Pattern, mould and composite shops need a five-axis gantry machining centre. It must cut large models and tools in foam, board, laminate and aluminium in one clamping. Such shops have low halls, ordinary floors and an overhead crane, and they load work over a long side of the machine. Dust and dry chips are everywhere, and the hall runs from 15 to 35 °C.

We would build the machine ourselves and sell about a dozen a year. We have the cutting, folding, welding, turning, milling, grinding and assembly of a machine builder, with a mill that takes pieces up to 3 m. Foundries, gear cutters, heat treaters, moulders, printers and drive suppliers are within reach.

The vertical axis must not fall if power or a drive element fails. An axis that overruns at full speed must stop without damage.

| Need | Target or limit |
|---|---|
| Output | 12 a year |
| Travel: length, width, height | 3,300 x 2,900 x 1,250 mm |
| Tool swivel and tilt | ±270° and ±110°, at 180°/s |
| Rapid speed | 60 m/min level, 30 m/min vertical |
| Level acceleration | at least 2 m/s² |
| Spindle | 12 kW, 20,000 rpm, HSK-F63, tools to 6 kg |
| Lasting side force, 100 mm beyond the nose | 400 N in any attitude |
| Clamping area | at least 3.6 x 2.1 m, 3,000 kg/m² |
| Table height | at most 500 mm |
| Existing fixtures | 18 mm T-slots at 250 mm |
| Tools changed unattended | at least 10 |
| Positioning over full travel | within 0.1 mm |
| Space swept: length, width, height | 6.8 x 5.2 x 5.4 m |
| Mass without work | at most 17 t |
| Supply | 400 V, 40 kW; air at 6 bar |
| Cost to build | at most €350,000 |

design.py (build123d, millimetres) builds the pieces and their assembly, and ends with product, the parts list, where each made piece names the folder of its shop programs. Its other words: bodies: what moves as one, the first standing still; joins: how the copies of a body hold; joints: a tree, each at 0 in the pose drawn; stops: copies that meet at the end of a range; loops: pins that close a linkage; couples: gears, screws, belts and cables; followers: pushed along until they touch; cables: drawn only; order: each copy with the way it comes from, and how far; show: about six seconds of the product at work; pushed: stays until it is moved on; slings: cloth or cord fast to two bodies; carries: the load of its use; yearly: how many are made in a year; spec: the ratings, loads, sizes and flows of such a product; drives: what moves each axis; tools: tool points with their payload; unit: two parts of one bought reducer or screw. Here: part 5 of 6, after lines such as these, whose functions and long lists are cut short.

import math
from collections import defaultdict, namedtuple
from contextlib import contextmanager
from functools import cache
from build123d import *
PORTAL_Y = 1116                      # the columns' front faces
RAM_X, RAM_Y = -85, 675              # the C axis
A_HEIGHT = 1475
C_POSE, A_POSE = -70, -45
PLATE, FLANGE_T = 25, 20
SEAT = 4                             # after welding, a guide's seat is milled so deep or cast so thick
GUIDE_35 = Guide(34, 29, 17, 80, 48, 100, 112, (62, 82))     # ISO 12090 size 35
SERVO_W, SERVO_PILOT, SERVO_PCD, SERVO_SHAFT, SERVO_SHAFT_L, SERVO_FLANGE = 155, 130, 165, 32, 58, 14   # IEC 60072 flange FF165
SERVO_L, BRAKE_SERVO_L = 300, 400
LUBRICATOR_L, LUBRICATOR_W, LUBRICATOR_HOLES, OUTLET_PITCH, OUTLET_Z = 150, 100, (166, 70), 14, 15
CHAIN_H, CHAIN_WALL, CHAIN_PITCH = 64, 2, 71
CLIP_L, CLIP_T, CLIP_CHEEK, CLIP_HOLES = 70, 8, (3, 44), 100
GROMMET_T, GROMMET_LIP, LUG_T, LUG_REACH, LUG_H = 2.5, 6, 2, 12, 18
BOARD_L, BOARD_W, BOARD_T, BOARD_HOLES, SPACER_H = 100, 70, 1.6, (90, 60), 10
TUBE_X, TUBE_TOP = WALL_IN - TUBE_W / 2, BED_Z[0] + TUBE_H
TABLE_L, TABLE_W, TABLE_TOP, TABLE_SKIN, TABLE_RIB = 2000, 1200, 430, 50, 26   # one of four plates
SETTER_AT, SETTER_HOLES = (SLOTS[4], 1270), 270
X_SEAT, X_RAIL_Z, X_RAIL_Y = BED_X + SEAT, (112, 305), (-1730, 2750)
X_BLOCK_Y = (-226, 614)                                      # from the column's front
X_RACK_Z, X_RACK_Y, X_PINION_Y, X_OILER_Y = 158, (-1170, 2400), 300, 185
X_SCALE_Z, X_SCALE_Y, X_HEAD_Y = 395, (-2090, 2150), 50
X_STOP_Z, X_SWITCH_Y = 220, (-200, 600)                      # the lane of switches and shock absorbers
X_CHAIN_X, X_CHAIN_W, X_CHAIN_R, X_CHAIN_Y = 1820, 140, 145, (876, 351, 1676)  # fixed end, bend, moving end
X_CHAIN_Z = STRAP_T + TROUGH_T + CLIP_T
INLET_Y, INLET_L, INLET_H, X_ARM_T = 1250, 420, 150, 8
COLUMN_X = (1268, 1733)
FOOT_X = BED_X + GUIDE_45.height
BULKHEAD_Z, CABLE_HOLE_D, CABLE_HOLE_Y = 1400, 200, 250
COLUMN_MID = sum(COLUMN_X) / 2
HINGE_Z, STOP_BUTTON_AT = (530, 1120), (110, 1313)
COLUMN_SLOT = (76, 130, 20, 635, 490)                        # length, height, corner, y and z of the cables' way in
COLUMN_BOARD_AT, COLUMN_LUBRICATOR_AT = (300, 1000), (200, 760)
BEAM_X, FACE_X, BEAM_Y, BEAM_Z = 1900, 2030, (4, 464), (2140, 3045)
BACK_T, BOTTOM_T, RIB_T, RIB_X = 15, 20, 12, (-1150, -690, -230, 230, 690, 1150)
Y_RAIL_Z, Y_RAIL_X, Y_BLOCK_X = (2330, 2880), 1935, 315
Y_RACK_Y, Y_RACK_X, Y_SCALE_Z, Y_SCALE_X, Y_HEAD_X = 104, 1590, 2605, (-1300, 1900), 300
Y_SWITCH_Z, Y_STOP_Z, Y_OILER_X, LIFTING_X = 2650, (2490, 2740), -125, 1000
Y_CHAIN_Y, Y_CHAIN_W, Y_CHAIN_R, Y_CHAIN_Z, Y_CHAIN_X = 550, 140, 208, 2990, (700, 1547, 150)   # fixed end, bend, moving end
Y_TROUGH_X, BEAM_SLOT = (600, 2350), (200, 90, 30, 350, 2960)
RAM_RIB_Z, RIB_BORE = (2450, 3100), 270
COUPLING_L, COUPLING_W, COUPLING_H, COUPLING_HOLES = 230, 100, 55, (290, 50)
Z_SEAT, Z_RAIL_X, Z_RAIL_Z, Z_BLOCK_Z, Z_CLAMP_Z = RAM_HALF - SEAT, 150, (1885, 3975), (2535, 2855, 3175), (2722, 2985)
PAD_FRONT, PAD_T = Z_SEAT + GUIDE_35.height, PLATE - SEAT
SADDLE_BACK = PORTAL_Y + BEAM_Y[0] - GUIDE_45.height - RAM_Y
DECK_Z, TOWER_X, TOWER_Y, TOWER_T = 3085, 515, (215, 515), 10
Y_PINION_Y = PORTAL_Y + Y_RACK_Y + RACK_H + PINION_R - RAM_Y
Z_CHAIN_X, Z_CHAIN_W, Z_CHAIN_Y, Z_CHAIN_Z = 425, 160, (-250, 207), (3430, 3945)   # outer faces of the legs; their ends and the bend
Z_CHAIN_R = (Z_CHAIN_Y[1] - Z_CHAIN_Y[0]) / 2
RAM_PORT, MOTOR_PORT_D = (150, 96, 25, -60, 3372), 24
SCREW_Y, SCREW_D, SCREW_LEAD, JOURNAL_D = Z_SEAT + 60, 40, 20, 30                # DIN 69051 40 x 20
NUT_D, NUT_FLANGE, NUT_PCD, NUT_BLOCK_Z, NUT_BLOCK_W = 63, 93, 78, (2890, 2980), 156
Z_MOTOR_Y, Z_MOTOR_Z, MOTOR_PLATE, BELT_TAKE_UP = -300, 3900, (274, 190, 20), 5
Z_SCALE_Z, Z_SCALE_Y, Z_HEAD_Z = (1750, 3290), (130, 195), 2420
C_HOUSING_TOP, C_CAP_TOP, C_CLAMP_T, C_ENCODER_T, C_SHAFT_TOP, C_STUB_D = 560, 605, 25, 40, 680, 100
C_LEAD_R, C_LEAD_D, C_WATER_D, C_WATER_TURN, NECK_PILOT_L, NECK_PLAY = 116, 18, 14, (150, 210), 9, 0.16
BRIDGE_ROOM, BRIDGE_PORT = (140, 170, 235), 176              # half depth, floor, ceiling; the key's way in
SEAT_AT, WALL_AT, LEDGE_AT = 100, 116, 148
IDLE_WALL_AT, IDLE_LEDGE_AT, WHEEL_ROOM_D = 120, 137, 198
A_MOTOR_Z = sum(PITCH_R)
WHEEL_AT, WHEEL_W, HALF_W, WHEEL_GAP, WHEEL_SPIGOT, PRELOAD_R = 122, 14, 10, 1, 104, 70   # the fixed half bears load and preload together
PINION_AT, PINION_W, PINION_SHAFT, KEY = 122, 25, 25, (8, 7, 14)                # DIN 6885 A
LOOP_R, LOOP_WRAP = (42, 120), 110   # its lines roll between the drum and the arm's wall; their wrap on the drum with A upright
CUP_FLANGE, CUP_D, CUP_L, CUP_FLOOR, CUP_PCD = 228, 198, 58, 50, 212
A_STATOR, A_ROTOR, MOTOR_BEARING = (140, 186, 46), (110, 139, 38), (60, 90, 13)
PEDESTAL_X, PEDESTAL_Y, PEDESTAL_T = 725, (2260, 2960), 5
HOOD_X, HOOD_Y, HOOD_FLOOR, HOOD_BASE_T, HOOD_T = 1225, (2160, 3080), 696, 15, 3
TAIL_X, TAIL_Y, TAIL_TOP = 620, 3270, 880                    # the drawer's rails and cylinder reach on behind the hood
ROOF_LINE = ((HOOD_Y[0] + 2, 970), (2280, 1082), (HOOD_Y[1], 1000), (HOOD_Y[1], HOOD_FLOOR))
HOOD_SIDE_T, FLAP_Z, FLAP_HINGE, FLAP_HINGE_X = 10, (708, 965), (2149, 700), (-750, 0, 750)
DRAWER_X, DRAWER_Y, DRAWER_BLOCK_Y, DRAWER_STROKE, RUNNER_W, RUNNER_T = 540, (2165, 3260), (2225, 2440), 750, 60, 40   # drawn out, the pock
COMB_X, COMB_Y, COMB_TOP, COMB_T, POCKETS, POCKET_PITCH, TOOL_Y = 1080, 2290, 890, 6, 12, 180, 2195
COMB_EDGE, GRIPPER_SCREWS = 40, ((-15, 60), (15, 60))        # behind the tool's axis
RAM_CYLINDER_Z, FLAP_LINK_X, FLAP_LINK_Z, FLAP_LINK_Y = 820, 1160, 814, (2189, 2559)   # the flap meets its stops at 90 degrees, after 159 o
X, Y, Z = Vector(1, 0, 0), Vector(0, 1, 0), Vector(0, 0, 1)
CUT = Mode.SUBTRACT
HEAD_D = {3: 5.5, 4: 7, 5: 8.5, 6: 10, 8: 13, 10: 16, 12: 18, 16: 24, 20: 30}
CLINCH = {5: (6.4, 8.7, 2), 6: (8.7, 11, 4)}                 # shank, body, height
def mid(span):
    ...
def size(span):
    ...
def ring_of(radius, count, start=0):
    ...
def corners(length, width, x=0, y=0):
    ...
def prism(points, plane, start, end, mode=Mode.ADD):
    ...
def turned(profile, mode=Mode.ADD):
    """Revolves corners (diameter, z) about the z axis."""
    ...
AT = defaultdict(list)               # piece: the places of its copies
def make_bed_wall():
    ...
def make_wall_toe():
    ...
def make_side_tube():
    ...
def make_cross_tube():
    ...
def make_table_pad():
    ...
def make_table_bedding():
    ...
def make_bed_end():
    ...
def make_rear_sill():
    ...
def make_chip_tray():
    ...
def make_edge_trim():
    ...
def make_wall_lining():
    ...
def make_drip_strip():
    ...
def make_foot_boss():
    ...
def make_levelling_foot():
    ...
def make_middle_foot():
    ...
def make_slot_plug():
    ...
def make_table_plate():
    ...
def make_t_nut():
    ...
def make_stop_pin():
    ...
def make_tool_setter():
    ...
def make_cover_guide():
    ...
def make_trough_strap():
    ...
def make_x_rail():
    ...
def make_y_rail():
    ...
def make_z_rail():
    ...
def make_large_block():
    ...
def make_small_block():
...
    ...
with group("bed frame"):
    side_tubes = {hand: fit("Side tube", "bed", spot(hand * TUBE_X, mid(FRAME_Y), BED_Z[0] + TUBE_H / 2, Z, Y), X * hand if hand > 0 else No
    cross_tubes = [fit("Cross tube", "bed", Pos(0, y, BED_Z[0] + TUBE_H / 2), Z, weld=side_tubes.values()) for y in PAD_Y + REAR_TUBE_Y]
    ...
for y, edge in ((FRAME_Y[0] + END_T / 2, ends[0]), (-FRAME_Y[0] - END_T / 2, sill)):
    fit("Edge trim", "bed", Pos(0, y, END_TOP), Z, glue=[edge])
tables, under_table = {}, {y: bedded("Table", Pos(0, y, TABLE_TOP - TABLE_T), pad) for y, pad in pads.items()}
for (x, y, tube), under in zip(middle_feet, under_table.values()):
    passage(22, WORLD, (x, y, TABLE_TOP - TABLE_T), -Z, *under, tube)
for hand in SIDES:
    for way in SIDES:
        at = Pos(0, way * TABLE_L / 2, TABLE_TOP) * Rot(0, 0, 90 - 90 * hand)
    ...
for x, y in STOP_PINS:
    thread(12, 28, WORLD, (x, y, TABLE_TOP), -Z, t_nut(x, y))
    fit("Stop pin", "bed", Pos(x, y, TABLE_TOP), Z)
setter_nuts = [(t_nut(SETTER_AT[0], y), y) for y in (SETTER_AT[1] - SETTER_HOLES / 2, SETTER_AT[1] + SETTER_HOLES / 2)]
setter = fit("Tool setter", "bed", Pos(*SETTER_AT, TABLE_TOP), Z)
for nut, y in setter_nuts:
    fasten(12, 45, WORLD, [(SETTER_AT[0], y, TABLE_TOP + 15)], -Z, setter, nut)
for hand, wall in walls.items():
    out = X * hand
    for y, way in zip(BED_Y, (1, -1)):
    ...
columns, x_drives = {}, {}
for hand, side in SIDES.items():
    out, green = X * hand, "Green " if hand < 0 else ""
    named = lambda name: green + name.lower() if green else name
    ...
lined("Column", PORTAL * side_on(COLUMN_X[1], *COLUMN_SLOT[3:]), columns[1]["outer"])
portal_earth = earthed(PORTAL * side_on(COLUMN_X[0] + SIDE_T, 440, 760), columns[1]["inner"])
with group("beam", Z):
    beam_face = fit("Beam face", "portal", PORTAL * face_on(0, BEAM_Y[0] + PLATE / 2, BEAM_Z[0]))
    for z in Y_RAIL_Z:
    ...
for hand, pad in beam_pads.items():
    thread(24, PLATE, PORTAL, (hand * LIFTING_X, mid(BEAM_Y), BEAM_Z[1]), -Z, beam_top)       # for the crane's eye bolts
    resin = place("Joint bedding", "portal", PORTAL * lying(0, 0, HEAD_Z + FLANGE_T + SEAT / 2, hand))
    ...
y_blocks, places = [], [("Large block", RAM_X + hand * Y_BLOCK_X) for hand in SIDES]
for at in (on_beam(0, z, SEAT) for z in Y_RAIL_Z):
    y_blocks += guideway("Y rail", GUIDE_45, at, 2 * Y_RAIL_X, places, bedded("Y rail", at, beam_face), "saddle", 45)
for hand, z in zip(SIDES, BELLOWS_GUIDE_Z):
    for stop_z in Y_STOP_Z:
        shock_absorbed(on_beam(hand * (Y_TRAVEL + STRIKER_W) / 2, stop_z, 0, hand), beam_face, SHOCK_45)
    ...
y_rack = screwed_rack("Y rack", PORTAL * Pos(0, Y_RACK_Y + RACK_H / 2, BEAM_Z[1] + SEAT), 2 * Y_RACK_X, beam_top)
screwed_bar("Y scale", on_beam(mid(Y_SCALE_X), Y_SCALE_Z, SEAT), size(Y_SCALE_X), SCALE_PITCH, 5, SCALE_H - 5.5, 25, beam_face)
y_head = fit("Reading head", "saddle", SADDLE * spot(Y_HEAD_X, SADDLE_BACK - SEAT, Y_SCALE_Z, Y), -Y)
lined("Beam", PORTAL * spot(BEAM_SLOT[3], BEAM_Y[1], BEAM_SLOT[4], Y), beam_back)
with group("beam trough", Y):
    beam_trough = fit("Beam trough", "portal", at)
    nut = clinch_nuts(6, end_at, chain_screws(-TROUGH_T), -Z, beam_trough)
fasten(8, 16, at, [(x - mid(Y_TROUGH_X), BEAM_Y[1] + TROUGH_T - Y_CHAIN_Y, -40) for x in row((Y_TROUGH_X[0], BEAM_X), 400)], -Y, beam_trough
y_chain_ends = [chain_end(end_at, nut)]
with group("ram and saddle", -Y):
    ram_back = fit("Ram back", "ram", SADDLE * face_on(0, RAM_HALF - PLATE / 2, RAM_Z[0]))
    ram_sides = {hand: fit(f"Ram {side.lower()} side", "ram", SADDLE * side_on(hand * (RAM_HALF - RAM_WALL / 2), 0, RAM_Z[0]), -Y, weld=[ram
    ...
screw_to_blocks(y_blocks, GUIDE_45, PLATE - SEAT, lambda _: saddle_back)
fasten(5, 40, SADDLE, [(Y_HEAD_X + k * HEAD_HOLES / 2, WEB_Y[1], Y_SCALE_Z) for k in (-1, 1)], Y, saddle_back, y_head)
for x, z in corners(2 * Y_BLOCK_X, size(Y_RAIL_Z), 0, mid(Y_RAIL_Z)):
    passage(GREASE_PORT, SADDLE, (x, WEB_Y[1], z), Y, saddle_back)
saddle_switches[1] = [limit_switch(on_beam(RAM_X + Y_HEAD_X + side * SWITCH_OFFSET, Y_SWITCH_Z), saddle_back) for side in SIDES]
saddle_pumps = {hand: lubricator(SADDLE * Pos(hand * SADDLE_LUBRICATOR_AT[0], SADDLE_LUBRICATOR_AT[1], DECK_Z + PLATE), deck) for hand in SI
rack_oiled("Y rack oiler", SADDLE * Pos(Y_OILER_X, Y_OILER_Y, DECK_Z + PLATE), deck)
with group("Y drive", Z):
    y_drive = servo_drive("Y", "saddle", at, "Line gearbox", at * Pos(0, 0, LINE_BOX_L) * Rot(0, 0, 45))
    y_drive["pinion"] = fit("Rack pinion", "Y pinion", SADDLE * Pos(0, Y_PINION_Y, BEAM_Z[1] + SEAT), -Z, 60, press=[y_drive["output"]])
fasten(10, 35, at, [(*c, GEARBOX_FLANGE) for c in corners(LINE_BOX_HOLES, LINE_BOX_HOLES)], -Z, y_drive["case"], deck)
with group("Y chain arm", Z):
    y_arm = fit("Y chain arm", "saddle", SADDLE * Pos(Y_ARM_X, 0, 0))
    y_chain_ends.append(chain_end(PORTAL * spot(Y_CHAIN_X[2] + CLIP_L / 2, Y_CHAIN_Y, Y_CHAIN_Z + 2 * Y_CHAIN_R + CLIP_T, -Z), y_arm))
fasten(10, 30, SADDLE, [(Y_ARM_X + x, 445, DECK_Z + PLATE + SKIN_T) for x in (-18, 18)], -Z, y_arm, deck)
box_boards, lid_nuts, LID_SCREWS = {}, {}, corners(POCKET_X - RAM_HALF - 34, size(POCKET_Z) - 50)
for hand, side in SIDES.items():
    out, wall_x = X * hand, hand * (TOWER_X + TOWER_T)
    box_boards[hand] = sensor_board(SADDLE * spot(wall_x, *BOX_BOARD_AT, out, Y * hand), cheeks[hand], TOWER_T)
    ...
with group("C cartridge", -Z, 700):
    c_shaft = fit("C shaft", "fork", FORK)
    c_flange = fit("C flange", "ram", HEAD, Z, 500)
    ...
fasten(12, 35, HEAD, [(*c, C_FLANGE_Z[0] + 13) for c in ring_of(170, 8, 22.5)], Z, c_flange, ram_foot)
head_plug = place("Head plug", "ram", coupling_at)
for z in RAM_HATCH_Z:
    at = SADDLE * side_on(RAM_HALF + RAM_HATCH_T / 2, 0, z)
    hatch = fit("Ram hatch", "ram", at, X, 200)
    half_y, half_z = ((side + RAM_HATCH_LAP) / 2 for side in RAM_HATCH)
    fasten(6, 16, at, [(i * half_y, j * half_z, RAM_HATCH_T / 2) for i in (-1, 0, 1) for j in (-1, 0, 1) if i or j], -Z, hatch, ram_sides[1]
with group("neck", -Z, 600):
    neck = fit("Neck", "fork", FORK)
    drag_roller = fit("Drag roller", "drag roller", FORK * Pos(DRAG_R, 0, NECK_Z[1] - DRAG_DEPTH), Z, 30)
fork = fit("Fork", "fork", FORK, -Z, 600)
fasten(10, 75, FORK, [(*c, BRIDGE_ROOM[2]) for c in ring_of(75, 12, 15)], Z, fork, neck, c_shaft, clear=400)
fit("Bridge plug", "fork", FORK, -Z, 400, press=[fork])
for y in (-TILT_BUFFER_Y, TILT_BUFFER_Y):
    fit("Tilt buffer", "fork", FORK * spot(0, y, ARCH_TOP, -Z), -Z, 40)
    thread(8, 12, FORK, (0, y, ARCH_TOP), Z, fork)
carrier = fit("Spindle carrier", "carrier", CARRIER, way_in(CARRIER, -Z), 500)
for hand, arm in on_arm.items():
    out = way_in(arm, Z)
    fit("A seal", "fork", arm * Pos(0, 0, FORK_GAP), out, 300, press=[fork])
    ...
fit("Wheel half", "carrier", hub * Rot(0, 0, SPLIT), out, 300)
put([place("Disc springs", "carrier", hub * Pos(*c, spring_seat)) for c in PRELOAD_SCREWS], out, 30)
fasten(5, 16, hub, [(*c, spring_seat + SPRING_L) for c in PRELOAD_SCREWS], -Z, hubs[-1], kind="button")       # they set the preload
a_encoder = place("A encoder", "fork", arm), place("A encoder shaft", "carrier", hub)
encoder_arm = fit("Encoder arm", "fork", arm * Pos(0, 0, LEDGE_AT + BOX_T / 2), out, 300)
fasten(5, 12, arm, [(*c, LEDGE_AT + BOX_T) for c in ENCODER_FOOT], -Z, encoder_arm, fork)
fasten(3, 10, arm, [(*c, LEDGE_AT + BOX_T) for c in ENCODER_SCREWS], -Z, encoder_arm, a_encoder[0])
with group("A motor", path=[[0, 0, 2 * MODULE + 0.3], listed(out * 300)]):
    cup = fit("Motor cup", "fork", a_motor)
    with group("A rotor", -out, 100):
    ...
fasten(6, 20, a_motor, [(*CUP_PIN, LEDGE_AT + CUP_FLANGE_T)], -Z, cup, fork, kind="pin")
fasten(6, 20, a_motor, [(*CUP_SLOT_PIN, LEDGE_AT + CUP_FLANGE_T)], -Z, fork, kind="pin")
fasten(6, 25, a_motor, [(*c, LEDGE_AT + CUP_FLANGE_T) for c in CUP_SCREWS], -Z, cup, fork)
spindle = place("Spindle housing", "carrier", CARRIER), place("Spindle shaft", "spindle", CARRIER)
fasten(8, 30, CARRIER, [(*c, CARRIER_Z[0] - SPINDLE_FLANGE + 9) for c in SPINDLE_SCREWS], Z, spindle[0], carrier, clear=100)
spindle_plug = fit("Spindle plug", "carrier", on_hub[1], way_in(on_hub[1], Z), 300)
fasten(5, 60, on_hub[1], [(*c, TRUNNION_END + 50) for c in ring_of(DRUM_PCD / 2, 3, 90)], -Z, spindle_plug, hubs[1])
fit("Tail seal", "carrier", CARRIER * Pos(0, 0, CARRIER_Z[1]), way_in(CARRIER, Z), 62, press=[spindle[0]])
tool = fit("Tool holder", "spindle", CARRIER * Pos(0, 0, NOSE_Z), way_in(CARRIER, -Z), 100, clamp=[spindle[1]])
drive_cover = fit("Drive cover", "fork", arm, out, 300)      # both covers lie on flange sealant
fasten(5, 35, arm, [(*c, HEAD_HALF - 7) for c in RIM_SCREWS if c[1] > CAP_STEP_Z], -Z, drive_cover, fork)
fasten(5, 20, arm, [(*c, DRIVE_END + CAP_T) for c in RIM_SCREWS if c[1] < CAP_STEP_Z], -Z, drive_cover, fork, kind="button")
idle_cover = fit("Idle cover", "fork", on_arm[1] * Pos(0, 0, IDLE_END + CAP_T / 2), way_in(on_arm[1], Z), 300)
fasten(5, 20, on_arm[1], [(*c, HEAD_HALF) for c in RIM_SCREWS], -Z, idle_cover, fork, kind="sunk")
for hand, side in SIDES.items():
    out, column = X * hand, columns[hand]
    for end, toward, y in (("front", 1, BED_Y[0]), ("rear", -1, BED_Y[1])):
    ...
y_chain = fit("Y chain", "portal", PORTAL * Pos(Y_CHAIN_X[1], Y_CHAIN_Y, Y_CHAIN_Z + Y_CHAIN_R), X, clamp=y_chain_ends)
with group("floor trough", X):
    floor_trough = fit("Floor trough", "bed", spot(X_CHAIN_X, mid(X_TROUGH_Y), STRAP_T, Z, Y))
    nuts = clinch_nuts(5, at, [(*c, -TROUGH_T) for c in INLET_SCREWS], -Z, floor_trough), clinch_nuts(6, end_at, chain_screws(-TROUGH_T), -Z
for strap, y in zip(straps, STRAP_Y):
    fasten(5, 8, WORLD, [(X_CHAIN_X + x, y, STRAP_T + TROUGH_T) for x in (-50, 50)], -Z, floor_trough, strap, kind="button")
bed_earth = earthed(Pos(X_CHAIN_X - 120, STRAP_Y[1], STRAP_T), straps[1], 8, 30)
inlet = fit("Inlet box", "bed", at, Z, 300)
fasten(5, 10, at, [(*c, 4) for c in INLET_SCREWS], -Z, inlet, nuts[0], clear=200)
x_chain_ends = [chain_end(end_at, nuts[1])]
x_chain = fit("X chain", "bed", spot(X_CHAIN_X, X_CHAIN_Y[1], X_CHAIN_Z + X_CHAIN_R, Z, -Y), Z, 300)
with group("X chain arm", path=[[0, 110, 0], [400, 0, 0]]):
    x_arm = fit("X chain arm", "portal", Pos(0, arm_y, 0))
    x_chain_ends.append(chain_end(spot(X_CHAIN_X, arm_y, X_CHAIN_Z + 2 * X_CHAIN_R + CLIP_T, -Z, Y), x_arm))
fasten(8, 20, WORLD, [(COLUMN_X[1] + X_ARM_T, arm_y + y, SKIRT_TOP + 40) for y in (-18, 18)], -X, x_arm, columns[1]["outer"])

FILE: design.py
# ---------------------------------------------------------------- tool magazine
with group("magazine", Z, 600):
    hood_base = fit("Hood base", "bed", Pos(0, HOOD_Y[0], HOOD_FLOOR - HOOD_BASE_T / 2))
    hood_sides = {hand: fit("Hood side", "bed", side_on(hand * (HOOD_X - HOOD_SIDE_T / 2), HOOD_Y[0], HOOD_FLOOR), Z, weld=[hood_base]) for hand in SIDES}
    leaves = [(place("Flap hinge leaf", "bed", Pos(x, *FLAP_HINGE)), place("Flap hinge wing", "flap", Pos(x, *FLAP_HINGE))) for x in FLAP_HINGE_X]
    for leaf, wing in leaves:
        put([leaf, wing], -Y)
        join("weld", leaf, hood_base)
    with group("drawer", Z):
        comb = fit("Tool comb", "drawer", Pos(0, COMB_Y, RUNNER_TOP))
        drawer_blocks = []
        for hand in SIDES:
            runner = fit("Drawer runner", "drawer", spot(hand * DRAWER_X, mid(DRAWER_Y), RUNNER_TOP - RUNNER_T, Z, Y), -Z)
            fasten(8, 20, WORLD, [(x, y, RUNNER_TOP + COMB_T) for x, y in corners(36, 44, hand * DRAWER_X, COMB_Y + 60)], -Z, comb, runner)
            drawer_blocks += guideway("Drawer rail", GUIDE_35, spot(hand * DRAWER_X, mid(DRAWER_Y), RUNNER_TOP - RUNNER_T, -Z, Y), size(DRAWER_Y), [("Small block", y - mid(DRAWER_Y)) for y in DRAWER_BLOCK_Y], [runner], "bed", 30)
        at = spot(0, DRAWER_CYLINDER_Y[0], RAM_CYLINDER_Z, Z, Y)
        drawer_cylinder = place("Drawer cylinder", "bed", at), place("Drawer cylinder rod", "drawer", spot(0, COMB_Y + COMB_T, RAM_CYLINDER_Z, Z, Y))
        put(drawer_cylinder, Z)
        fasten(8, 25, WORLD, [(0, COMB_Y, RAM_CYLINDER_Z)], Y, comb, drawer_cylinder[1])
    screw_to_blocks(drawer_blocks, GUIDE_35, HOOD_BASE_T, lambda _: hood_base, "sunk")
    fasten(8, 20, at, [(x, y, HOOD_FLOOR + 8 - RAM_CYLINDER_Z) for x in (12, size(DRAWER_CYLINDER_Y) - 12) for y in (-39, 39)], -Z, drawer_cylinder[0], hood_base)
    nose_pin, tail_pin = ((FLAP_LINK_X, y, FLAP_LINK_Z) for y in FLAP_LINK_Y)
    flap_unit = [place("Flap cylinder foot", "bed", Pos(*tail_pin)), place("Flap cylinder", "flap cylinder", spot(*tail_pin, -Y)), place("Flap cylinder rod", "flap rod", spot(*nose_pin, Y)), place("Flap clevis", "flap", spot(*nose_pin, Y))]
    put(flap_unit, Z)
    fasten(6, 25, WORLD, [(FLAP_LINK_X, FLAP_LINK_Y[1] + y, HOOD_UNDER) for y in (-23, 23)], Z, hood_base, flap_unit[0])
places = [(-85, DRAWER_BLOCK_Y[1]), (85, DRAWER_BLOCK_Y[1]), (85, PEDESTAL_Y[1] - 60)]
bolt(8, 35, WORLD, [(hand * (DRAWER_X + x), y, HOOD_FLOOR) for hand in SIDES for x, y in places], -Z, HOOD_BASE_T + PEDESTAL_T, hood_base, pedestal)
lined("Hood", Pos(*HOOD_PORT[3:], HOOD_FLOOR), hood_base)
grippers = {}
for x in POCKETS_X:
    at = Pos(x, TOOL_Y, COMB_TOP)
    grippers[x] = fit("Tool gripper", "drawer", at, Z, 100)
    fasten(6, 20, at, [(*c, 14) for c in GRIPPER_SCREWS], -Z, grippers[x], comb)
for x in POCKETS_X[::2]:
    holder = place("Tool holder", "drawer", Pos(x, TOOL_Y, COMB_TOP + HOLDER_FLANGE))
    put([holder], -Y, 300)
    join("snap", holder, grippers[x])
flap = fit("Hood flap", "flap", face_on(0, FLAP_HINGE[0] + 1.5 * PEDESTAL_T, mid(FLAP_Z)), Z)
for x, (_, wing) in zip(FLAP_HINGE_X, leaves):
    bolt(6, 20, WORLD, [(x + k, FLAP_HINGE[0], FLAP_HINGE[1] + 27) for k in (-17, 17)], Y, 2 * PEDESTAL_T, wing, flap, kind="button")
fasten(6, 12, WORLD, [(FLAP_LINK_X, FLAP_HINGE[0] + PEDESTAL_T, FLAP_LINK_Z + z) for z in (-23, 23)], Y, flap, flap_unit[3], kind="sunk")
with group("hood roof", Z, 600):
    hood_roof = fit("Hood roof", "bed", Pos(0, HOOD_Y[0], HOOD_FLOOR))
    hood_tail = fit("Hood tail", "bed", WORLD, Y, weld=[hood_roof])
    fit("Hood tail end", "bed", face_on(0, TAIL_Y + HOOD_T / 2), Y, weld=[hood_tail])
top = (Vector(0, *ROOF_LINE[2]) - Vector(0, *ROOF_LINE[1])).normalized()
for hand, side_plate in hood_sides.items():
    seats = [Vector(hand * (HOOD_X - HOOD_SIDE_T / 2), *ROOF_LINE[1]) + top * along + X.cross(top) * HOOD_T for along in (80, 400, 720)]
    fasten(5, 12, WORLD, seats, top.cross(X), hood_roof, side_plate, kind="button")


# ================================================================ standard screws, nuts and dowels
def socket_screw(profile, across, top, depth):
    with BuildPart() as screw:
        turned(profile)
        prism(ring_of(across / math.sqrt(3), 6), Plane.XY, top - depth, top, CUT)
    return screw.part


HEXAGON = {3: 2.5, 4: 3, 5: 4, 6: 5, 8: 6, 10: 8, 12: 10, 16: 14, 20: 17}


def shank(d, length):
    return [(0, -length), (d - 1.2, -length), (d, 0.6 - length)]


@cache
def make_cap_screw(d, length):
    return socket_screw([*shank(d, length), (d, 0), (HEAD_D[d], 0), (HEAD_D[d], 0.9 * d), (0.9 * HEAD_D[d], d), (0, d)], HEXAGON[d], d, 0.55 * d)


@cache
def make_button_screw(d, length):
    head, high = {5: 9.5, 6: 10.5, 8: 14}[d], 0.55 * d
    return socket_screw([*shank(d, length), (d, 0), (head, 0), (head, 0.15 * high), (0.9 * head, 0.4 * high), (0.42 * head, high), (0, high)], HEXAGON[d] - 1, high, 0.6 * high)


@cache
def make_countersunk_screw(d, length):
    return socket_screw([*shank(d, length), (d, -0.62 * d), (2.24 * d, 0), (0, 0)], HEXAGON[d] - 1, 0, 0.4 * d)


@cache
def make_locking_nut(d):
    across, high, top = {6: (10, 5.2, 7), 8: (13, 6.8, 9.2), 10: (16, 8.4, 11.4)}[d]
    with BuildPart() as nut:
        turned([(d, 0), (0.98 * across, 0), (1.2 * across, 0.08 * across), (1.2 * across, high - 0.08 * across), (0.98 * across, high), (0.94 * across, high), (0.8 * across, top), (d, top)])
        prism(ring_of(across / math.sqrt(3), 6), Plane.XY, 0, top, Mode.INTERSECT)
    return nut.part


@cache
def make_clinch_nut(d):
    neck, body, high = CLINCH[d]
    with BuildPart() as nut:
        turned([(d, -0.9), (neck, -0.9), (neck, 0), (body, 0), (body, high), (d, high)])
    return nut.part


@cache
def make_washer(d):
    return plain_ring((d + 0.5, 2 * d, WASHER_T), 0)


@cache
def make_dowel(d, length):
    with BuildPart() as pin:
        turned([(0, 0), (0.8 * d, 0), (d, 0.1 * d), (d, length - 0.1 * d), (0.8 * d, length), (0, length)])
    return pin.part


# ================================================================ cable ways
def cable_way(radius, across, *legs):
    """Stations along a bundle's centre line. Each leg is a body, a frame and corners in that frame."""
    bodies, points = zip(*[(body, point(frame, *at)) for body, frame, *places in legs for at in places])
    ways = [(b - a).normalized() for a, b in zip(points, points[1:])]
    stations = [(bodies[0], points[0], ways[0], across)]
    for body, corner, a, b in zip(bodies[1:], points[1:], ways, ways[1:]):
        if (turn := a.get_angle(b)) < 1:
            continue
        normal = a.cross(b).normalized()
        start = corner - a * radius * math.tan(math.radians(turn / 2))
        centre, axis = start + normal.cross(a) * radius, Axis((0, 0, 0), normal)
        stations += [(body, centre + (start - centre).rotate(axis, t), a.rotate(axis, t), across.rotate(axis, t)) for t in (0, turn / 2, turn)]
        across = stations[-1][3]
    stations.append((bodies[-1], points[-1], ways[-1], across))
    return [b for a, b in zip([None, *stations], stations) if a is None or (a[1] - b[1]).length > 2]


def laid(stations, u=0, v=0):
    """One line of a bundle, u across it and v above its middle."""
    return [[body, listed(at + across * u + way.cross(across) * v, 1), listed(way, 3)] for body, at, way, across in stations]


def single(radius, *legs):
    return laid(cable_way(radius, X, *legs))


CABLES, LANE = [], 17
POWER, SIGNAL, CONTROL, HOSE, GREASE, EARTH = "orange rubber", "green rubber", "grey rubber", "blue plastic", "#d8d2b8 plastic", "#b5c400 plastic"
BOARD_PLUGS = {"trunk": (0, 20), "switch 1": (-16, -18), "switch 2": (0, -18), "lubricator": (16, -18), "stop": (33, -18)}
PLUG = (0, -SERVO_W / 2 - 11)


def cable(d, finish, *lines):
    CABLES.append({"d": d, "finish": finish, "through": [station for line in lines for station in line]})

def to_board(body, board, plug, rise):
    return body, AT["Sensor board"][int(board[-1]) - 1], *[(*BOARD_PLUGS[plug], BOARD_T + z) for z in (rise, 0)]


def to_servo(body, case, length):
    return body, AT[case[:-2]][int(case[-1]) - 1], (*PLUG, -length - 90), (*PLUG, 10 - length)


x_low, x_high, x_bend = X_CHAIN_Z + CHAIN_H / 2, X_CHAIN_Z + 2 * X_CHAIN_R - CHAIN_H / 2, X_CHAIN_Y[1] - X_CHAIN_R + CHAIN_H / 2
y_low, y_high, y_bend = Y_CHAIN_Z + CHAIN_H / 2, Y_CHAIN_Z + 2 * Y_CHAIN_R - CHAIN_H / 2, Y_CHAIN_X[1] + Y_CHAIN_R - CHAIN_H / 2
INLET_FACES = (INLET_Y - INLET_L / 2 + 25, INLET_Y + INLET_L / 2 - 25)
X_WAY = cable_way(X_CHAIN_R - CHAIN_H / 2, -X, ("bed", Pos(X_CHAIN_X, 0, 0), (0, INLET_FACES[0], x_low), (0, x_bend, x_low)), ("portal", Pos(X_CHAIN_X, 0, 0), (0, x_bend, x_high), (0, X_CHAIN_Y[2] - 40, x_high)))
X_WAY += cable_way(78, -X, ("portal", PORTAL, (X_CHAIN_X, X_CHAIN_Y[2] - PORTAL_Y - 15, x_high), (X_CHAIN_X, COLUMN_SLOT[3], x_high), (X_CHAIN_X, *COLUMN_SLOT[3:]), (COLUMN_MID, *COLUMN_SLOT[3:]), (COLUMN_MID, COLUMN_SLOT[3], 620)))
RISER = X_WAY + cable_way(100, -X, ("portal", PORTAL * Pos(COLUMN_MID, 0, 0), (0, COLUMN_SLOT[3], 640), (0, COLUMN_SLOT[3], 760), (0, CABLE_HOLE_Y, 1250), (0, CABLE_HOLE_Y, 2400)))
RIB_WAY_Z = BEAM_Z[0] + BOTTOM_T + RIB_H / 2
Y_WAY = RISER + cable_way(85, -X, ("portal", PORTAL, (COLUMN_MID, CABLE_HOLE_Y, 2420), (COLUMN_MID, CABLE_HOLE_Y, RIB_WAY_Z), (BEAM_SLOT[3], CABLE_HOLE_Y, RIB_WAY_Z), (BEAM_SLOT[3], CABLE_HOLE_Y, BEAM_SLOT[4]),
                                   (BEAM_SLOT[3], Y_CHAIN_Y, BEAM_SLOT[4]), (BEAM_SLOT[3] + 120, Y_CHAIN_Y, BEAM_SLOT[4]), (Y_TROUGH_X[0] - 30, Y_CHAIN_Y, y_low), (Y_CHAIN_X[0] - 10, Y_CHAIN_Y, y_low)))
Y_WAY += cable_way(Y_CHAIN_R - CHAIN_H / 2, Y, ("portal", PORTAL * Pos(0, Y_CHAIN_Y, 0), (Y_CHAIN_X[0] + 60, 0, y_low), (y_bend, 0, y_low)), ("saddle", PORTAL * Pos(0, Y_CHAIN_Y, 0), (y_bend, 0, y_high), (Y_CHAIN_X[2], 0, y_high)))
ARM_END_Y = PORTAL_Y + Y_CHAIN_Y - RAM_Y


def in_trunk(way, column, layer):
    return laid(way, LANE * column, LANE * layer)


def over_deck(hand, column, layer, x, z, end_y=TOWER_Y[0] + 80):
    """From the inlet box through the X and Y chains to a place behind the tower's front."""
    y, high, turn_x = ARM_END_Y + LANE * column, y_high - LANE * layer, Y_ARM_X - 165 + LANE * column
    if hand < 0:
        across = [(-60 - 8 * column, y, high), (-x, 430 + 8 * column, z + LANE * layer)]
    else:
        across = [(turn_x, y, high), (turn_x, 800 + LANE * column, high - 40), (x, 720 + LANE * column, high - 40), (x, TOWER_Y[1], z)]
    return in_trunk(Y_WAY, column, layer) + single(45, ("saddle", SADDLE, (Y_ARM_X - 60, y, high), *across, (hand * x, end_y, z)))


def z_way(hand):
    rear, front, top = Z_CHAIN_Y[1] - CHAIN_H / 2, Z_CHAIN_Y[0] + CHAIN_H / 2, Z_CHAIN_Z[1] + Z_CHAIN_R - CHAIN_H / 2
    on = SADDLE * Pos(hand * Z_CHAIN_X, 0, 0)
    way = cable_way(48, X * hand, ("saddle", on, (0, TOWER_Y[0] + 40, TOWER_PORT[4]), (0, rear, TOWER_PORT[4]), (0, rear, Z_CHAIN_Z[0])))
    return way + cable_way(Z_CHAIN_R - CHAIN_H / 2, X * hand, ("saddle", on, (0, rear, Z_CHAIN_Z[0] + CLIP_L), (0, rear, top)), ("ram", on, (0, front, top), (0, front, Z_CHAIN_Z[0] + CLIP_L)))


def over_z(hand, lane, tier, *onward):
    """From the tower's port through a Z chain and the ram's port, and on inside the ram; or else to the head's socket."""
    x, t, z = Z_CHAIN_X + LANE * lane, LANE * tier, RAM_PORT[4] - LANE * lane
    front, y = Z_CHAIN_Y[0] + CHAIN_H / 2 + t, RAM_PORT[3] + t
    duct = ("ram", SADDLE, (hand * x, front, Z_CHAIN_Z[0] + CLIP_L - 10), (hand * x, front, z), (hand * (272 + t), front, z), (hand * (272 + t), y, z), (hand * (90 - LANE * lane), y, z))
    socket = ("ram", coupling_at, *[(hand * (60 - LANE * lane), 3 * t, high) for high in (70, 0)])
    return laid(z_way(hand), LANE * lane, -hand * t) + single(48, duct, *onward or [socket])


def into_ram(hand, column, layer, lane, tier, *onward):
    return over_deck(hand, column, layer, Z_CHAIN_X + LANE * lane, TOWER_PORT[4] - LANE * tier) + over_z(hand, lane, tier, *onward)


def down_ram(start, x, y, end):
    """From a place on the head's plug to the top of the C cartridge."""
    return "ram", SADDLE, *[point(Pos(0, 0, coupling_at.position.Z - 2 * COUPLING_H), *start, z) for z in (0, -100)], (x, y, RAM_RIB_Z[0] + 100), (x, y, A_HEIGHT + end)


BRIDGE_Z, A_PORT_X = mid(BRIDGE_ROOM[1:]) - 5, A_STATOR[2] - LEDGE_AT - CUP_FLOOR


def through_c(x, y, z):
    """From the head's plug down the hollow C shaft, where it twists, to the height z in the fork's bridge."""
    at = tuple(way_in(FORK, (x, y, 0)))[:2]
    return ("ram", SADDLE, (*at, coupling_at.position.Z - 2 * COUPLING_H)), ("fork", FORK, (x, y, C_SEAT[0]), (x, y, z))


def head_line(d, finish, x, y, z, *onward, radius=None, loop=()):
    plug, shaft = through_c(x, y, z)
    stations = single(radius or 3 * d + 1, plug, shaft, ("fork", FORK, *onward))
    cable(d, finish, stations[:1], [["fork", listed(point(FORK, x, y, C_SEAT[0]), 1), [0, 0, -1]]], stations[1:], loop)


def rolling_loop(x):
    """In the idle arm a line runs down the wall, turns back in a bend that rolls as A tilts, and winds on the plug's drum."""
    inner, outer = LOOP_R
    bend, comb = -90 + A_POSE * inner / (inner + outer), LOOP_WRAP - 90 + A_POSE

    def station(body, turn, y, z, way):
        at = FORK * Rot(turn, 0, 0)
        return [body, listed(point(at, x, y, z), 1), listed(way_in(at, way), 3)]
    wall = [station("fork", bend * k / 4, outer, 0, -Z) for k in range(1, 5)]
    drum = [station("carrier", bend + (comb - bend) * k / 3, inner, 0, Z) for k in range(4)]
    return [*wall, station("fork", bend, mid(LOOP_R), -size(LOOP_R) / 2, -Y), *drum]


def outlet(body, pump, k, reach):
    return body, pump, *[(OUTLET_PITCH * k, -LUBRICATOR_W / 2 - y, OUTLET_Z) for y in (0, reach)]


def to_column(hand, d, finish, column, layer, y, near, *end, radius=45):
    """From the inlet box into the right column by the places near, or on through the beam and down the left column at y."""
    frame, x, slot_y = PORTAL * Pos(hand * COLUMN_MID, 0, 0), LANE * column, COLUMN_SLOT[3] - LANE * layer
    if hand > 0:
        return cable(d, finish, in_trunk(X_WAY, column, layer), single(radius, ("portal", frame, (-x, slot_y, 640), (-x, slot_y, 690 - 10 * layer), *near), *end))
    high = RIB_WAY_Z + 70
    beam = ("portal", PORTAL, (COLUMN_MID - x, CABLE_HOLE_Y - LANE * layer, 2420), (COLUMN_MID - x, y, high), (BEAM_SLOT[3] + 250, y, high), (BEAM_SLOT[3], y - 80, high), (-COLUMN_MID, y, high), (-COLUMN_MID, y, BULKHEAD_Z))
    cable(d, finish, in_trunk(RISER, column, layer), single(110, beam), single(radius, ("portal", frame, (0, y, BULKHEAD_Z - 50), (0, y, 1150)), *end))


for hand, column in columns.items():
    board, pump = column["board"], column["pump"]
    inside = lambda *places: ("portal", PORTAL, *[(hand * x, y, z) for x, y, z in places])
    to_column(hand, 15, POWER, 2 * hand, 1, CABLE_HOLE_Y - LANE, [(-95, 480, 820)], to_servo("portal", x_drives[hand]["stator"], SERVO_L))
    to_column(hand, 9, CONTROL, 2 * hand, -1, CABLE_HOLE_Y + LANE, [(-95, 480, 980)], to_board("portal", board, "trunk", 110))
    to_column(hand, 5, SIGNAL, -2.75, hand, CABLE_HOLE_Y - 2 * LANE, [(40, 480, 900)], inside((COLUMN_MID, X_HEAD_Y + 30, 900), (1420, X_HEAD_Y, 600), (1420, X_HEAD_Y, X_SCALE_Z), (FOOT_X + SEAT, X_HEAD_Y, X_SCALE_Z)), radius=30)
    for plug, lead, y, riser_y in zip(("switch 1", "switch 2"), column["switches"], X_SWITCH_Y, (90, 410)):
        cable(5, CONTROL, single(20, lead, inside((1390, y, 400), (1390, riser_y, 560), (1390, riser_y, 900)), to_board("portal", board, plug, 50)))
    cable(5, CONTROL, single(20, ("portal", pump, (0, 35, 60), (0, 110, 60)), to_board("portal", board, "lubricator", 60)))
    cable(6, CONTROL, single(20, inside((COLUMN_X[1], *STOP_BUTTON_AT), (1400, *STOP_BUTTON_AT)), to_board("portal", board, "stop", 70)))
    ports = [(X_BLOCK_Y[0], X_RAIL_Z[1], FOOT_X + SEAT, 1356), (X_BLOCK_Y[0], X_RAIL_Z[0], FOOT_X + SEAT, 1364), (X_OILER_Y, X_OILER_Z, FOOT_X + PLATE + 16, 1375),
             (X_BLOCK_Y[1], X_RAIL_Z[0], FOOT_X + SEAT, 1364), (X_BLOCK_Y[1], X_RAIL_Z[1], FOOT_X + SEAT, 1356)]
    for k, (y, z, end_x, x) in enumerate(ports, -2):
        start_y = COLUMN_LUBRICATOR_AT[0] + OUTLET_PITCH * k
        onward = [(x, start_y, 425), (x, y, 425)] if k else [(x, y, 400)]
        cable(4, GREASE, single(13, outlet("portal", pump, hand * k, 80), inside((x, start_y, 540), *onward, (x, y, z), (end_x, y, z))))

cable(15, POWER, in_trunk(Y_WAY, -2, 0), single(45, ("saddle", SADDLE, (Y_ARM_X - 60, ARM_END_Y - 2 * LANE, y_high), (Y_ARM_X - 200, ARM_END_Y - 2 * LANE, y_high), (0, Y_PINION_Y + 220, 3650)), to_servo("saddle", y_drive["stator"], SERVO_L)))
BOX_WAY_X = TOWER_X - 32


def on_saddle(hand, *places):
    return "saddle", SADDLE, *[(hand * x, y, z) for x, y, z in places]


def into_box(hand, plug, lane):
    z, y = TOWER_PORT[4] + lane * 8, BOX_PORT[3] + lane * 8
    return on_saddle(hand, (BOX_WAY_X, TOWER_Y[0] + 40, z), (BOX_WAY_X, 130, z), (BOX_WAY_X, y, BOX_PORT[4] + lane * 8), (600, y, BOX_PORT[4] + lane * 8)), to_board("saddle", box_boards[hand], plug, 62)


def web_lane(tier, k):
    """A line's place in the saddle's hollow: x, y, and its heights in the upper and in the lower port."""
    return Z_PORT_X + 13 * (1 - tier), WEB_PORT_Y + 7 * k, WEB_PORT_Z[1] - 5 + 10 * tier, WEB_PORT_Z[0] + 5 - 10 * tier


for hand, pump in saddle_pumps.items():
    cable(9, CONTROL, over_deck(hand, 2 if hand < 0 else -1, 0, BOX_WAY_X, TOWER_PORT[4] - 16), single(28, *into_box(hand, "trunk", -2)))
    cable(5, CONTROL, single(20, ("saddle", pump, (0, 0, 95), (0, 0, 150)), on_saddle(hand, (BOX_WAY_X, 310, TOWER_PORT[4] + 16)), *into_box(hand, "lubricator", 2)))
    for k, (plug, lead) in enumerate(zip(("switch 1", "switch 2"), saddle_switches[hand])):
        x, y, high, low = web_lane(0, k - 1)
        start = Plane(SADDLE).to_local_coords(lead[1].position)
        near = [(start.X, y, start.Z), (start.X, y, low), (x, y, low)] if hand > 0 else [(-start.X, WEB_Y[1] - 10, start.Z), (x, WEB_Y[1] - 10, start.Z), (x, y, start.Z + 60)]
        cable(5, CONTROL, single(15, lead[:3], on_saddle(hand, *near, (x, y, high), (BOX_WAY_X + 8 * k, y, high), (BOX_WAY_X, 290, TOWER_PORT[4] + 8 * k)), *into_box(hand, plug, k)))
    x, y, high, low = web_lane(0, -2)
    near = [(x, y, low), (Y_HEAD_X, y, low - 5), (Y_HEAD_X, SADDLE_BACK - SEAT, Y_SCALE_Z)] if hand > 0 else [(x, y, Z_HEAD_Z + 60), (-Z_HEAD_SCREWS[0][0], y, Z_HEAD_Z), (-Z_HEAD_SCREWS[0][0], PAD_FRONT, Z_HEAD_Z)]
    cable(5, SIGNAL, over_deck(hand, 3 - hand / 4, -0.75, 340, 3300, y + 50), single(15, on_saddle(hand, (340, y + 30, 3300), (340, y, 3300), (340, y, high), (x, y, high), *near)))
    x, y, high, low = web_lane(1, 0)
    cable(6, HOSE, over_deck(hand, 3 + hand / 4, 0.25, 352, 3300, y + 50), single(18, on_saddle(hand, (352, y + 30, 3300), (352, y, 3300), (352, y, high), (x, y, high), (x, y, Z_CLAMP_Z[0]), (x, PAD_FRONT, Z_CLAMP_Z[0]))))
    link_y = WEB_Y[0] + 18           # the lower clamp passes its air on to the upper
    cable(6, HOSE, single(18, on_saddle(hand, (Z_RAIL_X, PAD_FRONT, Z_CLAMP_Z[0]), (Z_RAIL_X, link_y, Z_CLAMP_Z[0]), (Z_RAIL_X, link_y, Z_CLAMP_Z[1]), (Z_RAIL_X, PAD_FRONT, Z_CLAMP_Z[1]))))
    lanes = [(1, -2, Z_BLOCK_Z[2]), (1, -1, Z_BLOCK_Z[1]), (1, 1, Z_BLOCK_Z[0]), (1, 2, Y_RAIL_Z[0]), (0, 1, Y_RAIL_Z[1])]
    for n, (tier, k, z) in enumerate(lanes):
        (x, y, high, low), deck_z = web_lane(tier, k), DECK_Z + PLATE + OUTLET_Z
        near = [(x, y, z), (x, PAD_FRONT, z)] if z in Z_BLOCK_Z else [(x, y, low), (Y_BLOCK_X, y, low), (Y_BLOCK_X, 300, (low + 3 * z) / 4 if tier else low + 70), (Y_BLOCK_X, 300, z), (Y_BLOCK_X, SADDLE_BACK - SEAT, z)]
        way = [(310, y, deck_z), (260, y, high), *[(x, y, high)] * (high != z), *near]
        cable(4, GREASE, single(13, outlet("saddle", pump, hand * (2 - n), SADDLE_LUBRICATOR_AT[1] - LUBRICATOR_W / 2 - y), on_saddle(hand, *way)))
nut_y, nut_z = SCREW_Y + NUT_PCD / 2, NUT_BLOCK_Z[1] + 16
cable(4, GREASE, single(13, outlet("saddle", saddle_pumps[1], -3, 20), on_saddle(1, (368, 380, 3200), (330, 400, 3262), (0, 400, 3262), (0, 345, 3262), (0, 345, nut_z + 40), (0, nut_y, nut_z + 40), (0, nut_y, nut_z))))
cable(4, GREASE, single(13, outlet("saddle", saddle_pumps[-1], 3, 20), on_saddle(-1, (280, 380, 3125), (-Y_OILER_X - 10, Y_OILER_Y - 60, 3170), (-Y_OILER_X, Y_OILER_Y, 3170), (-Y_OILER_X, Y_OILER_Y, DECK_Z + PLATE + 16))))

# From the chains to the Z motor, and to the head's socket behind the ram's upper hatch.
cable(16, "light grey rubber", into_ram(1, -1, 1, -2, 0, ("ram", SADDLE, (0, -90, MOTOR_PORT_Z), (0, Z_MOTOR_Y + PLUG[1], MOTOR_PORT_Z), (0, Z_MOTOR_Y + PLUG[1], Z_MOTOR_Z + 10 - BRAKE_SERVO_L))))
HEAD_SUPPLY = {                      # diameter, finish, Z chain, place in the X and Y chains, place in the Z chain
    "C motor": (13, POWER, 1, -1, -1, -1, 0), "spindle motor": (14, POWER, 1, 0, 1, 0, 0), "A motor": (11, POWER, 1, 0, -1, 1, 0), "earth": (7, EARTH, 1, -3.25, 0, 2, 0),
    "C encoder": (7, SIGNAL, -1, 1, 0, 0, 0.5), "spindle signals": (7, SIGNAL, -1, 3, 1, 0.5, 0.5), "A encoder": (5, SIGNAL, -1, 3, -1.25, 1, 0.5),
    "water in": (14, HOSE, -1, 1, 1, -2, 0), "water out": (14, HOSE, -1, 1, -1, -1, 0),
    "tool release": (6, HOSE, -1, -0.25, -0.25, 0, -0.5), "sealing air": (6, HOSE, -1, 0.25, -0.25, 0.5, -0.5), "air blast": (6, HOSE, -1, -0.25, 0.25, 1, -0.5),
    "A clamp": (6, HOSE, -1, 0.25, 0.25, 1.5, -0.5), "C clamp": (6, HOSE, -1, 3, -0.25, 2, 0.5),
}
for d, finish, *places in HEAD_SUPPLY.values():
    cable(d, finish, into_ram(*places))
port_x, port_z = Z_CHAIN_X + 1.5 * LANE, TOWER_PORT[4] - LANE / 2
cable(4, GREASE, single(13, outlet("saddle", saddle_pumps[-1], -3, 40), on_saddle(-1, (port_x, 360, port_z), (port_x, TOWER_Y[0] + 80, port_z))), over_z(-1, 1.5, 0.5))

# The head's own lines hang on its plug, and come out with it. Spindle, A stator and C stator each have their own water branch.
cable(13, POWER, single(60, down_ram((95, 0), C_LEAD_R, 0, C_STATOR_TOP)))
cable(7, EARTH, single(60, down_ram((65, 30), LUG_REACH + 40, C_LEAD_R - 10, C_CAP_TOP + 300)[:-1], ram_earth))
cable(7, SIGNAL, single(60, down_ram((-66, 0), -66, 0, C_CAP_TOP + C_CLAMP_T + C_ENCODER_T)))
cable(6, HOSE, single(60, down_ram((-95, 0), -95, 0, C_CAP_TOP + C_CLAMP_T)))
for x, y in C_WATER:
    cable(8, HOSE, single(60, down_ram((x, y / 2), x, y, C_STATOR_TOP)))
A_WATER_Y, A_WATER_Z = 30, 183
head_line(11, POWER, -18, 0, BRIDGE_Z, (A_PORT_X, 0, BRIDGE_Z))
for side in SIDES:
    head_line(8, HOSE, -14, side * 18, A_WATER_Z, (A_PORT_X, side * A_WATER_Y, A_WATER_Z))
head_line(5, SIGNAL, -6, 30, 212, (-50, 68, 212), (-170, 68, 212), (-170, 112, 190), (-170, 112, -9), (-170, 24, -9), (-LEDGE_AT, 24, -9))
mesh_x = -WHEEL_AT - PINION_W / 2
head_line(4, GREASE, -6, -30, 200, (-60, -55, 200), (mesh_x, -55, 200), (mesh_x, -55, A_MOTOR_Z), (mesh_x, -PINION_D / 2, A_MOTOR_Z))
head_line(6, HOSE, 10, -28, 182, (60, -35, 182), (IDLE_WALL_AT + 12, -35, 182), (IDLE_WALL_AT + 12, -35, 86))
SPINDLE_LINES = [*[(5.5, POWER, 20, y, 212) for y in (15, 7, -1, -9)], (7, SIGNAL, 20, -18, 212),       # four screened cores; encoder and sensors
                 (8, HOSE, 6, 22, 196), (8, HOSE, 6, 12, 196), (6, HOSE, 6, 2, 196), (4, HOSE, 6, -6, 196), (4, HOSE, 6, -12, 196)]       # water; tool release, sealing air, air blast
lane_x = TRUNNION_END + 1
for d, finish, x, y, z in SPINDLE_LINES:
    middle, lane_x = lane_x + d / 2, lane_x + d + 0.3
    head_line(d, finish, x, y, z, (middle, y, z), (middle, LOOP_R[1], z), (middle, LOOP_R[1], 0), radius=25, loop=rolling_loop(middle))

# Earth: a line of its own from the inlet box to bed, portal, saddle and ram.
cable(7, EARTH, single(21, ("bed", WORLD, (X_CHAIN_X - 68, INLET_FACES[0] + 20, 110), (X_CHAIN_X - 108, INLET_FACES[0] + 20, 110)), bed_earth))
cable(7, EARTH, in_trunk(X_WAY, -3.25, 1), single(30, ("portal", PORTAL * Pos(COLUMN_MID + 3.25 * LANE, 0, 0), (0, COLUMN_SLOT[3] - LANE, 640), (0, COLUMN_SLOT[3] - LANE, 700), (0, 500, 760)), portal_earth))
cable(7, EARTH, in_trunk(Y_WAY, -3.25, -1), single(30, ("saddle", SADDLE, (Y_ARM_X - 60, ARM_END_Y - 3.25 * LANE, y_high + LANE), (152, ARM_END_Y - 3.25 * LANE, y_high + LANE), (152, 560, y_high + LANE)), saddle_earth))

FLOOR_WAY = ("bed", WORLD, (X_CHAIN_X, INLET_FACES[1], 28), (X_CHAIN_X, 2055, 28))
cable(6, "black rubber", single(20, FLOOR_WAY, ("bed", WORLD, (950, 2055, 28), (950, 2055, TUBE_TOP + 20), (1178, 2055, TUBE_TOP + 20), (1178, 2055, TABLE_TOP + 4), (1178, SETTER_AT[1] + 70, TABLE_TOP + 4), (1178, SETTER_AT[1] + 70, TABLE_TOP + 50), (SETTER_AT[0] + 28, SETTER_AT[1] + 70, TABLE_TOP + 50))))

MAGAZINE_LINES = [(6, HOSE, 27, DRAWER_CYLINDER_Y[0] + 50), (5, CONTROL, 27, DRAWER_CYLINDER_Y[0] + 120), (6, HOSE, 27, DRAWER_CYLINDER_Y[1] - 50),
                  (6, HOSE, FLAP_LINK_X - 19, FLAP_LINK_Y[1] - 250), (5, CONTROL, FLAP_LINK_X - 19, FLAP_LINK_Y[1] - 150), (6, HOSE, FLAP_LINK_X - 19, FLAP_LINK_Y[1] - 60)]
for k, (d, finish, x, y) in enumerate(MAGAZINE_LINES):       # to each cylinder two hoses and the lead of its end switches
    lane_x, lane_y, low = X_CHAIN_X + 12 + 8 * k, HOOD_PORT[4] - 20 + 8 * k, HOOD_FLOOR + 9
    near, z = (x + 60 + 10 * k, RAM_CYLINDER_Z) if k < 3 else (x - 70 + 8 * k, FLAP_LINK_Z)
    inside = [(HOOD_PORT[3], lane_y, low), (near, lane_y, low), (near, y, low)]
    cable(d, finish, single(18, ("bed", WORLD, (lane_x, INLET_FACES[1], 28), (lane_x, lane_y - 45, 28), (HOOD_PORT[3], lane_y - 45, 28), (HOOD_PORT[3], lane_y, 600), *inside, (near, y, z), (x, y, z))))


if __name__ == "__main__":
    assembly = Compound(children=[
        *[at * make_left_beam_bellows() for at in AT["Left beam bellows"]],  # Left beam bellows
        *[at * make_right_beam_bellows() for at in AT["Right beam bellows"]],  # Right beam bellows
        *[at * make_side_tube() for at in AT["Side tube"]],  # Side tube
        *[at * make_cross_tube() for at in AT["Cross tube"]],  # Cross tube
        *[at * make_table_pad() for at in AT["Table pad"]],  # Table pad
        *[at * make_bed_wall() for at in AT["Bed wall"]],  # Bed wall
        *[at * make_x_ledge() for at in AT["X ledge"]],  # X ledge
        *[at * make_wall_toe() for at in AT["Wall toe"]],  # Wall toe
        *[at * make_bed_end() for at in AT["Bed end"]],  # Bed end
        *[at * make_rear_sill() for at in AT["Rear sill"]],  # Rear sill
        *[at * make_chip_tray() for at in AT["Chip tray"]],  # Chip tray
        *[at * make_pedestal_web() for at in AT["Pedestal web"]],  # Pedestal web
        *[at * make_pedestal() for at in AT["Pedestal"]],  # Pedestal
        *[at * make_pedestal_front() for at in AT["Pedestal front"]],  # Pedestal front
        *[at * make_trough_strap() for at in AT["Trough strap"]],  # Trough strap
        *[at * make_foot_boss() for at in AT["Foot boss"]],  # Foot boss
        *[at * make_levelling_foot() for at in AT["Levelling foot"]],  # Levelling foot
        *[at * make_middle_foot() for at in AT["Middle foot"]],  # Middle foot
        *[at * make_edge_trim() for at in AT["Edge trim"]],  # Edge trim
        *[at * make_table_bedding() for at in AT["Table bedding"]],  # Table bedding
        *[at * make_table_plate() for at in AT["Table plate"]],  # Table plate
        *[at * make_slot_plug() for at in AT["Slot plug"]],  # Slot plug
        *[at * make_t_nut() for at in AT["T-nut"]],  # T-nut
        *[at * make_stop_pin() for at in AT["Stop pin"]],  # Stop pin
        *[at * make_tool_setter() for at in AT["Tool setter"]],  # Tool setter
        *[at * make_wall_lining() for at in AT["Wall lining"]],  # Wall lining
        *[at * make_x_rail_bedding() for at in AT["X rail bedding"]],  # X rail bedding
        *[at * make_x_rail() for at in AT["X rail"]],  # X rail
        *[at * make_large_block() for at in AT["Large block"]],  # Large block
        *[at * make_x_rack_bedding() for at in AT["X rack bedding"]],  # X rack bedding
        *[at * make_x_rack() for at in AT["X rack"]],  # X rack
        *[at * make_x_scale_bedding() for at in AT["X scale bedding"]],  # X scale bedding
        *[at * make_x_scale() for at in AT["X scale"]],  # X scale
        *[at * make_shock_absorber() for at in AT["Shock absorber"]],  # Shock absorber
        *[at * make_shock_plunger() for at in AT["Shock plunger"]],  # Shock plunger
        *[at * make_heavy_shock_absorber() for at in AT["Heavy shock absorber"]],  # Heavy shock absorber
        *[at * make_heavy_shock_plunger() for at in AT["Heavy shock plunger"]],  # Heavy shock plunger
        *[at * make_switch_dog() for at in AT["Switch dog"]],  # Switch dog
        *[at * make_cover_guide() for at in AT["Cover guide"]],  # Cover guide
        *[at * make_drip_strip() for at in AT["Drip strip"]],  # Drip strip
        *[at * make_reading_head() for at in AT["Reading head"]],  # Reading head
        *[at * make_column_inner_plate() for at in AT["Column inner plate"]],  # Column inner plate
        *[at * make_column_shelf() for at in AT["Column shelf"]],  # Column shelf
        *[at * make_left_foot_plate() for at in AT["Left foot plate"]],  # Left foot plate
        *[at * make_striker() for at in AT["Striker"]],  # Striker
        *[at * make_left_front_skin() for at in AT["Left front skin"]],  # Left front skin
        *[at * make_left_rear_skin() for at in AT["Left rear skin"]],  # Left rear skin
        *[at * make_column_bulkhead() for at in AT["Column bulkhead"]],  # Column bulkhead
        *[at * make_left_outer_plate() for at in AT["Left outer plate"]],  # Left outer plate
        *[at * make_column_waist() for at in AT["Column waist"]],  # Column waist
        *[at * make_flare_web() for at in AT["Green flare web"]],  # Green flare web
        *[at * make_flare_front() for at in AT["Green flare front"]],  # Green flare front
        *[at * make_flare_rear() for at in AT["Green flare rear"]],  # Green flare rear
        *[at * make_column_flange() for at in AT["Green column flange"]],  # Green column flange
        *[at * make_inner_gusset() for at in AT["Green inner gusset"]],  # Green inner gusset
        *[at * make_outer_gusset() for at in AT["Green outer gusset"]],  # Green outer gusset
        *[at * make_limit_switch() for at in AT["Limit switch"]],  # Limit switch
        *[at * make_x_rack_oiler() for at in AT["X rack oiler"]],  # X rack oiler
        *[at * make_lubricator() for at in AT["Lubricator"]],  # Lubricator
        *[at * make_board_spacer() for at in AT["Board spacer"]],  # Board spacer
        *[at * make_sensor_board() for at in AT["Sensor board"]],  # Sensor board
        *[at * make_angle_gearbox() for at in AT["Angle gearbox"]],  # Angle gearbox
        *[at * make_angle_gearbox_output() for at in AT["Angle gearbox output"]],  # Angle gearbox output
        *[at * make_angle_gearbox_input() for at in AT["Angle gearbox input"]],  # Angle gearbox input
        *[at * make_servo_case() for at in AT["Servo case"]],  # Servo case
        *[at * make_servo_rotor() for at in AT["Servo rotor"]],  # Servo rotor
        *[at * make_rack_pinion() for at in AT["Rack pinion"]],  # Rack pinion
        *[at * make_right_foot_plate() for at in AT["Right foot plate"]],  # Right foot plate
        *[at * make_right_front_skin() for at in AT["Right front skin"]],  # Right front skin
        *[at * make_right_rear_skin() for at in AT["Right rear skin"]],  # Right rear skin
        *[at * make_right_outer_plate() for at in AT["Right outer plate"]],  # Right outer plate
        *[at * make_flare_web() for at in AT["Flare web"]],  # Flare web
        *[at * make_flare_front() for at in AT["Flare front"]],  # Flare front
        *[at * make_flare_rear() for at in AT["Flare rear"]],  # Flare rear
        *[at * make_column_flange() for at in AT["Column flange"]],  # Column flange
        *[at * make_inner_gusset() for at in AT["Inner gusset"]],  # Inner gusset
        *[at * make_outer_gusset() for at in AT["Outer gusset"]],  # Outer gusset
        *[at * make_column_grommet() for at in AT["Column grommet"]],  # Column grommet
        *[at * make_earth_lug() for at in AT["Earth lug"]],  # Earth lug
        *[at * make_beam_face() for at in AT["Beam face"]],  # Beam face
        *[at * make_y_ledge() for at in AT["Y ledge"]],  # Y ledge
        *[at * make_beam_bottom() for at in AT["Beam bottom"]],  # Beam bottom
        *[at * make_beam_top() for at in AT["Beam top"]],  # Beam top
        *[at * make_beam_rib() for at in AT["Beam rib"]],  # Beam rib
        *[at * make_beam_end() for at in AT["Beam end"]],  # Beam end
        *[at * make_beam_back() for at in AT["Beam back"]],  # Beam back
        *[at * make_beam_pad() for at in AT["Beam pad"]],  # Beam pad
        *[at * make_joint_bedding() for at in AT["Joint bedding"]],  # Joint bedding
        *[at * make_y_rail_bedding() for at in AT["Y rail bedding"]],  # Y rail bedding
        *[at * make_y_rail() for at in AT["Y rail"]],  # Y rail
        *[at * make_bellows_guide() for at in AT["Bellows guide"]],  # Bellows guide
        *[at * make_y_rack_bedding() for at in AT["Y rack bedding"]],  # Y rack bedding
        *[at * make_y_rack() for at in AT["Y rack"]],  # Y rack
        *[at * make_y_scale_bedding() for at in AT["Y scale bedding"]],  # Y scale bedding
        *[at * make_y_scale() for at in AT["Y scale"]],  # Y scale
        *[at * make_beam_grommet() for at in AT["Beam grommet"]],  # Beam grommet
        *[at * make_beam_trough() for at in AT["Beam trough"]],  # Beam trough
        *[at * make_chain_end() for at in AT["Chain end"]],  # Chain end
        *[at * make_ram_back() for at in AT["Ram back"]],  # Ram back
        *[at * make_ram_left_side() for at in AT["Ram left side"]],  # Ram left side
        *[at * make_ram_right_side() for at in AT["Ram right side"]],  # Ram right side
        *[at * make_ram_rib() for at in AT["Ram rib"]],  # Ram rib
        *[at * make_ram_front() for at in AT["Ram front"]],  # Ram front
        *[at * make_ram_foot() for at in AT["Ram foot"]],  # Ram foot
        *[at * make_ram_top() for at in AT["Ram top"]],  # Ram top
        *[at * make_head_socket() for at in AT["Head socket"]],  # Head socket
        *[at * make_ram_grommet() for at in AT["Ram grommet"]],  # Ram grommet
        *[at * make_motor_grommet() for at in AT["Motor grommet"]],  # Motor grommet
        *[at * make_z_rail() for at in AT["Z rail"]],  # Z rail
        *[at * make_small_block() for at in AT["Small block"]],  # Small block
        *[at * make_rail_clamp() for at in AT["Rail clamp"]],  # Rail clamp
        *[at * make_buffer() for at in AT["Buffer"]],  # Buffer
        *[at * make_buffer_block() for at in AT["Buffer block"]],  # Buffer block
        *[at * make_z_scale() for at in AT["Z scale"]],  # Z scale
        *[at * make_z_reading_head() for at in AT["Z reading head"]],  # Z reading head
        *[at * make_ball_screw() for at in AT["Ball screw"]],  # Ball screw
        *[at * make_ball_nut() for at in AT["Ball nut"]],  # Ball nut
        *[at * make_nut_bracket() for at in AT["Nut bracket"]],  # Nut bracket
        *[at * make_fixed_support() for at in AT["Fixed support"]],  # Fixed support
        *[at * make_fixed_support_ring() for at in AT["Fixed support ring"]],  # Fixed support ring
        *[at * make_floating_support() for at in AT["Floating support"]],  # Floating support
        *[at * make_floating_support_ring() for at in AT["Floating support ring"]],  # Floating support ring
        *[at * make_screw_lock_nut() for at in AT["Screw lock nut"]],  # Screw lock nut
        *[at * make_screw_pulley() for at in AT["Screw pulley"]],  # Screw pulley
        *[at * make_motor_plate() for at in AT["Motor plate"]],  # Motor plate
        *[at * make_motor_strip() for at in AT["Motor strip"]],  # Motor strip
        *[at * make_brake_servo_case() for at in AT["Brake servo case"]],  # Brake servo case
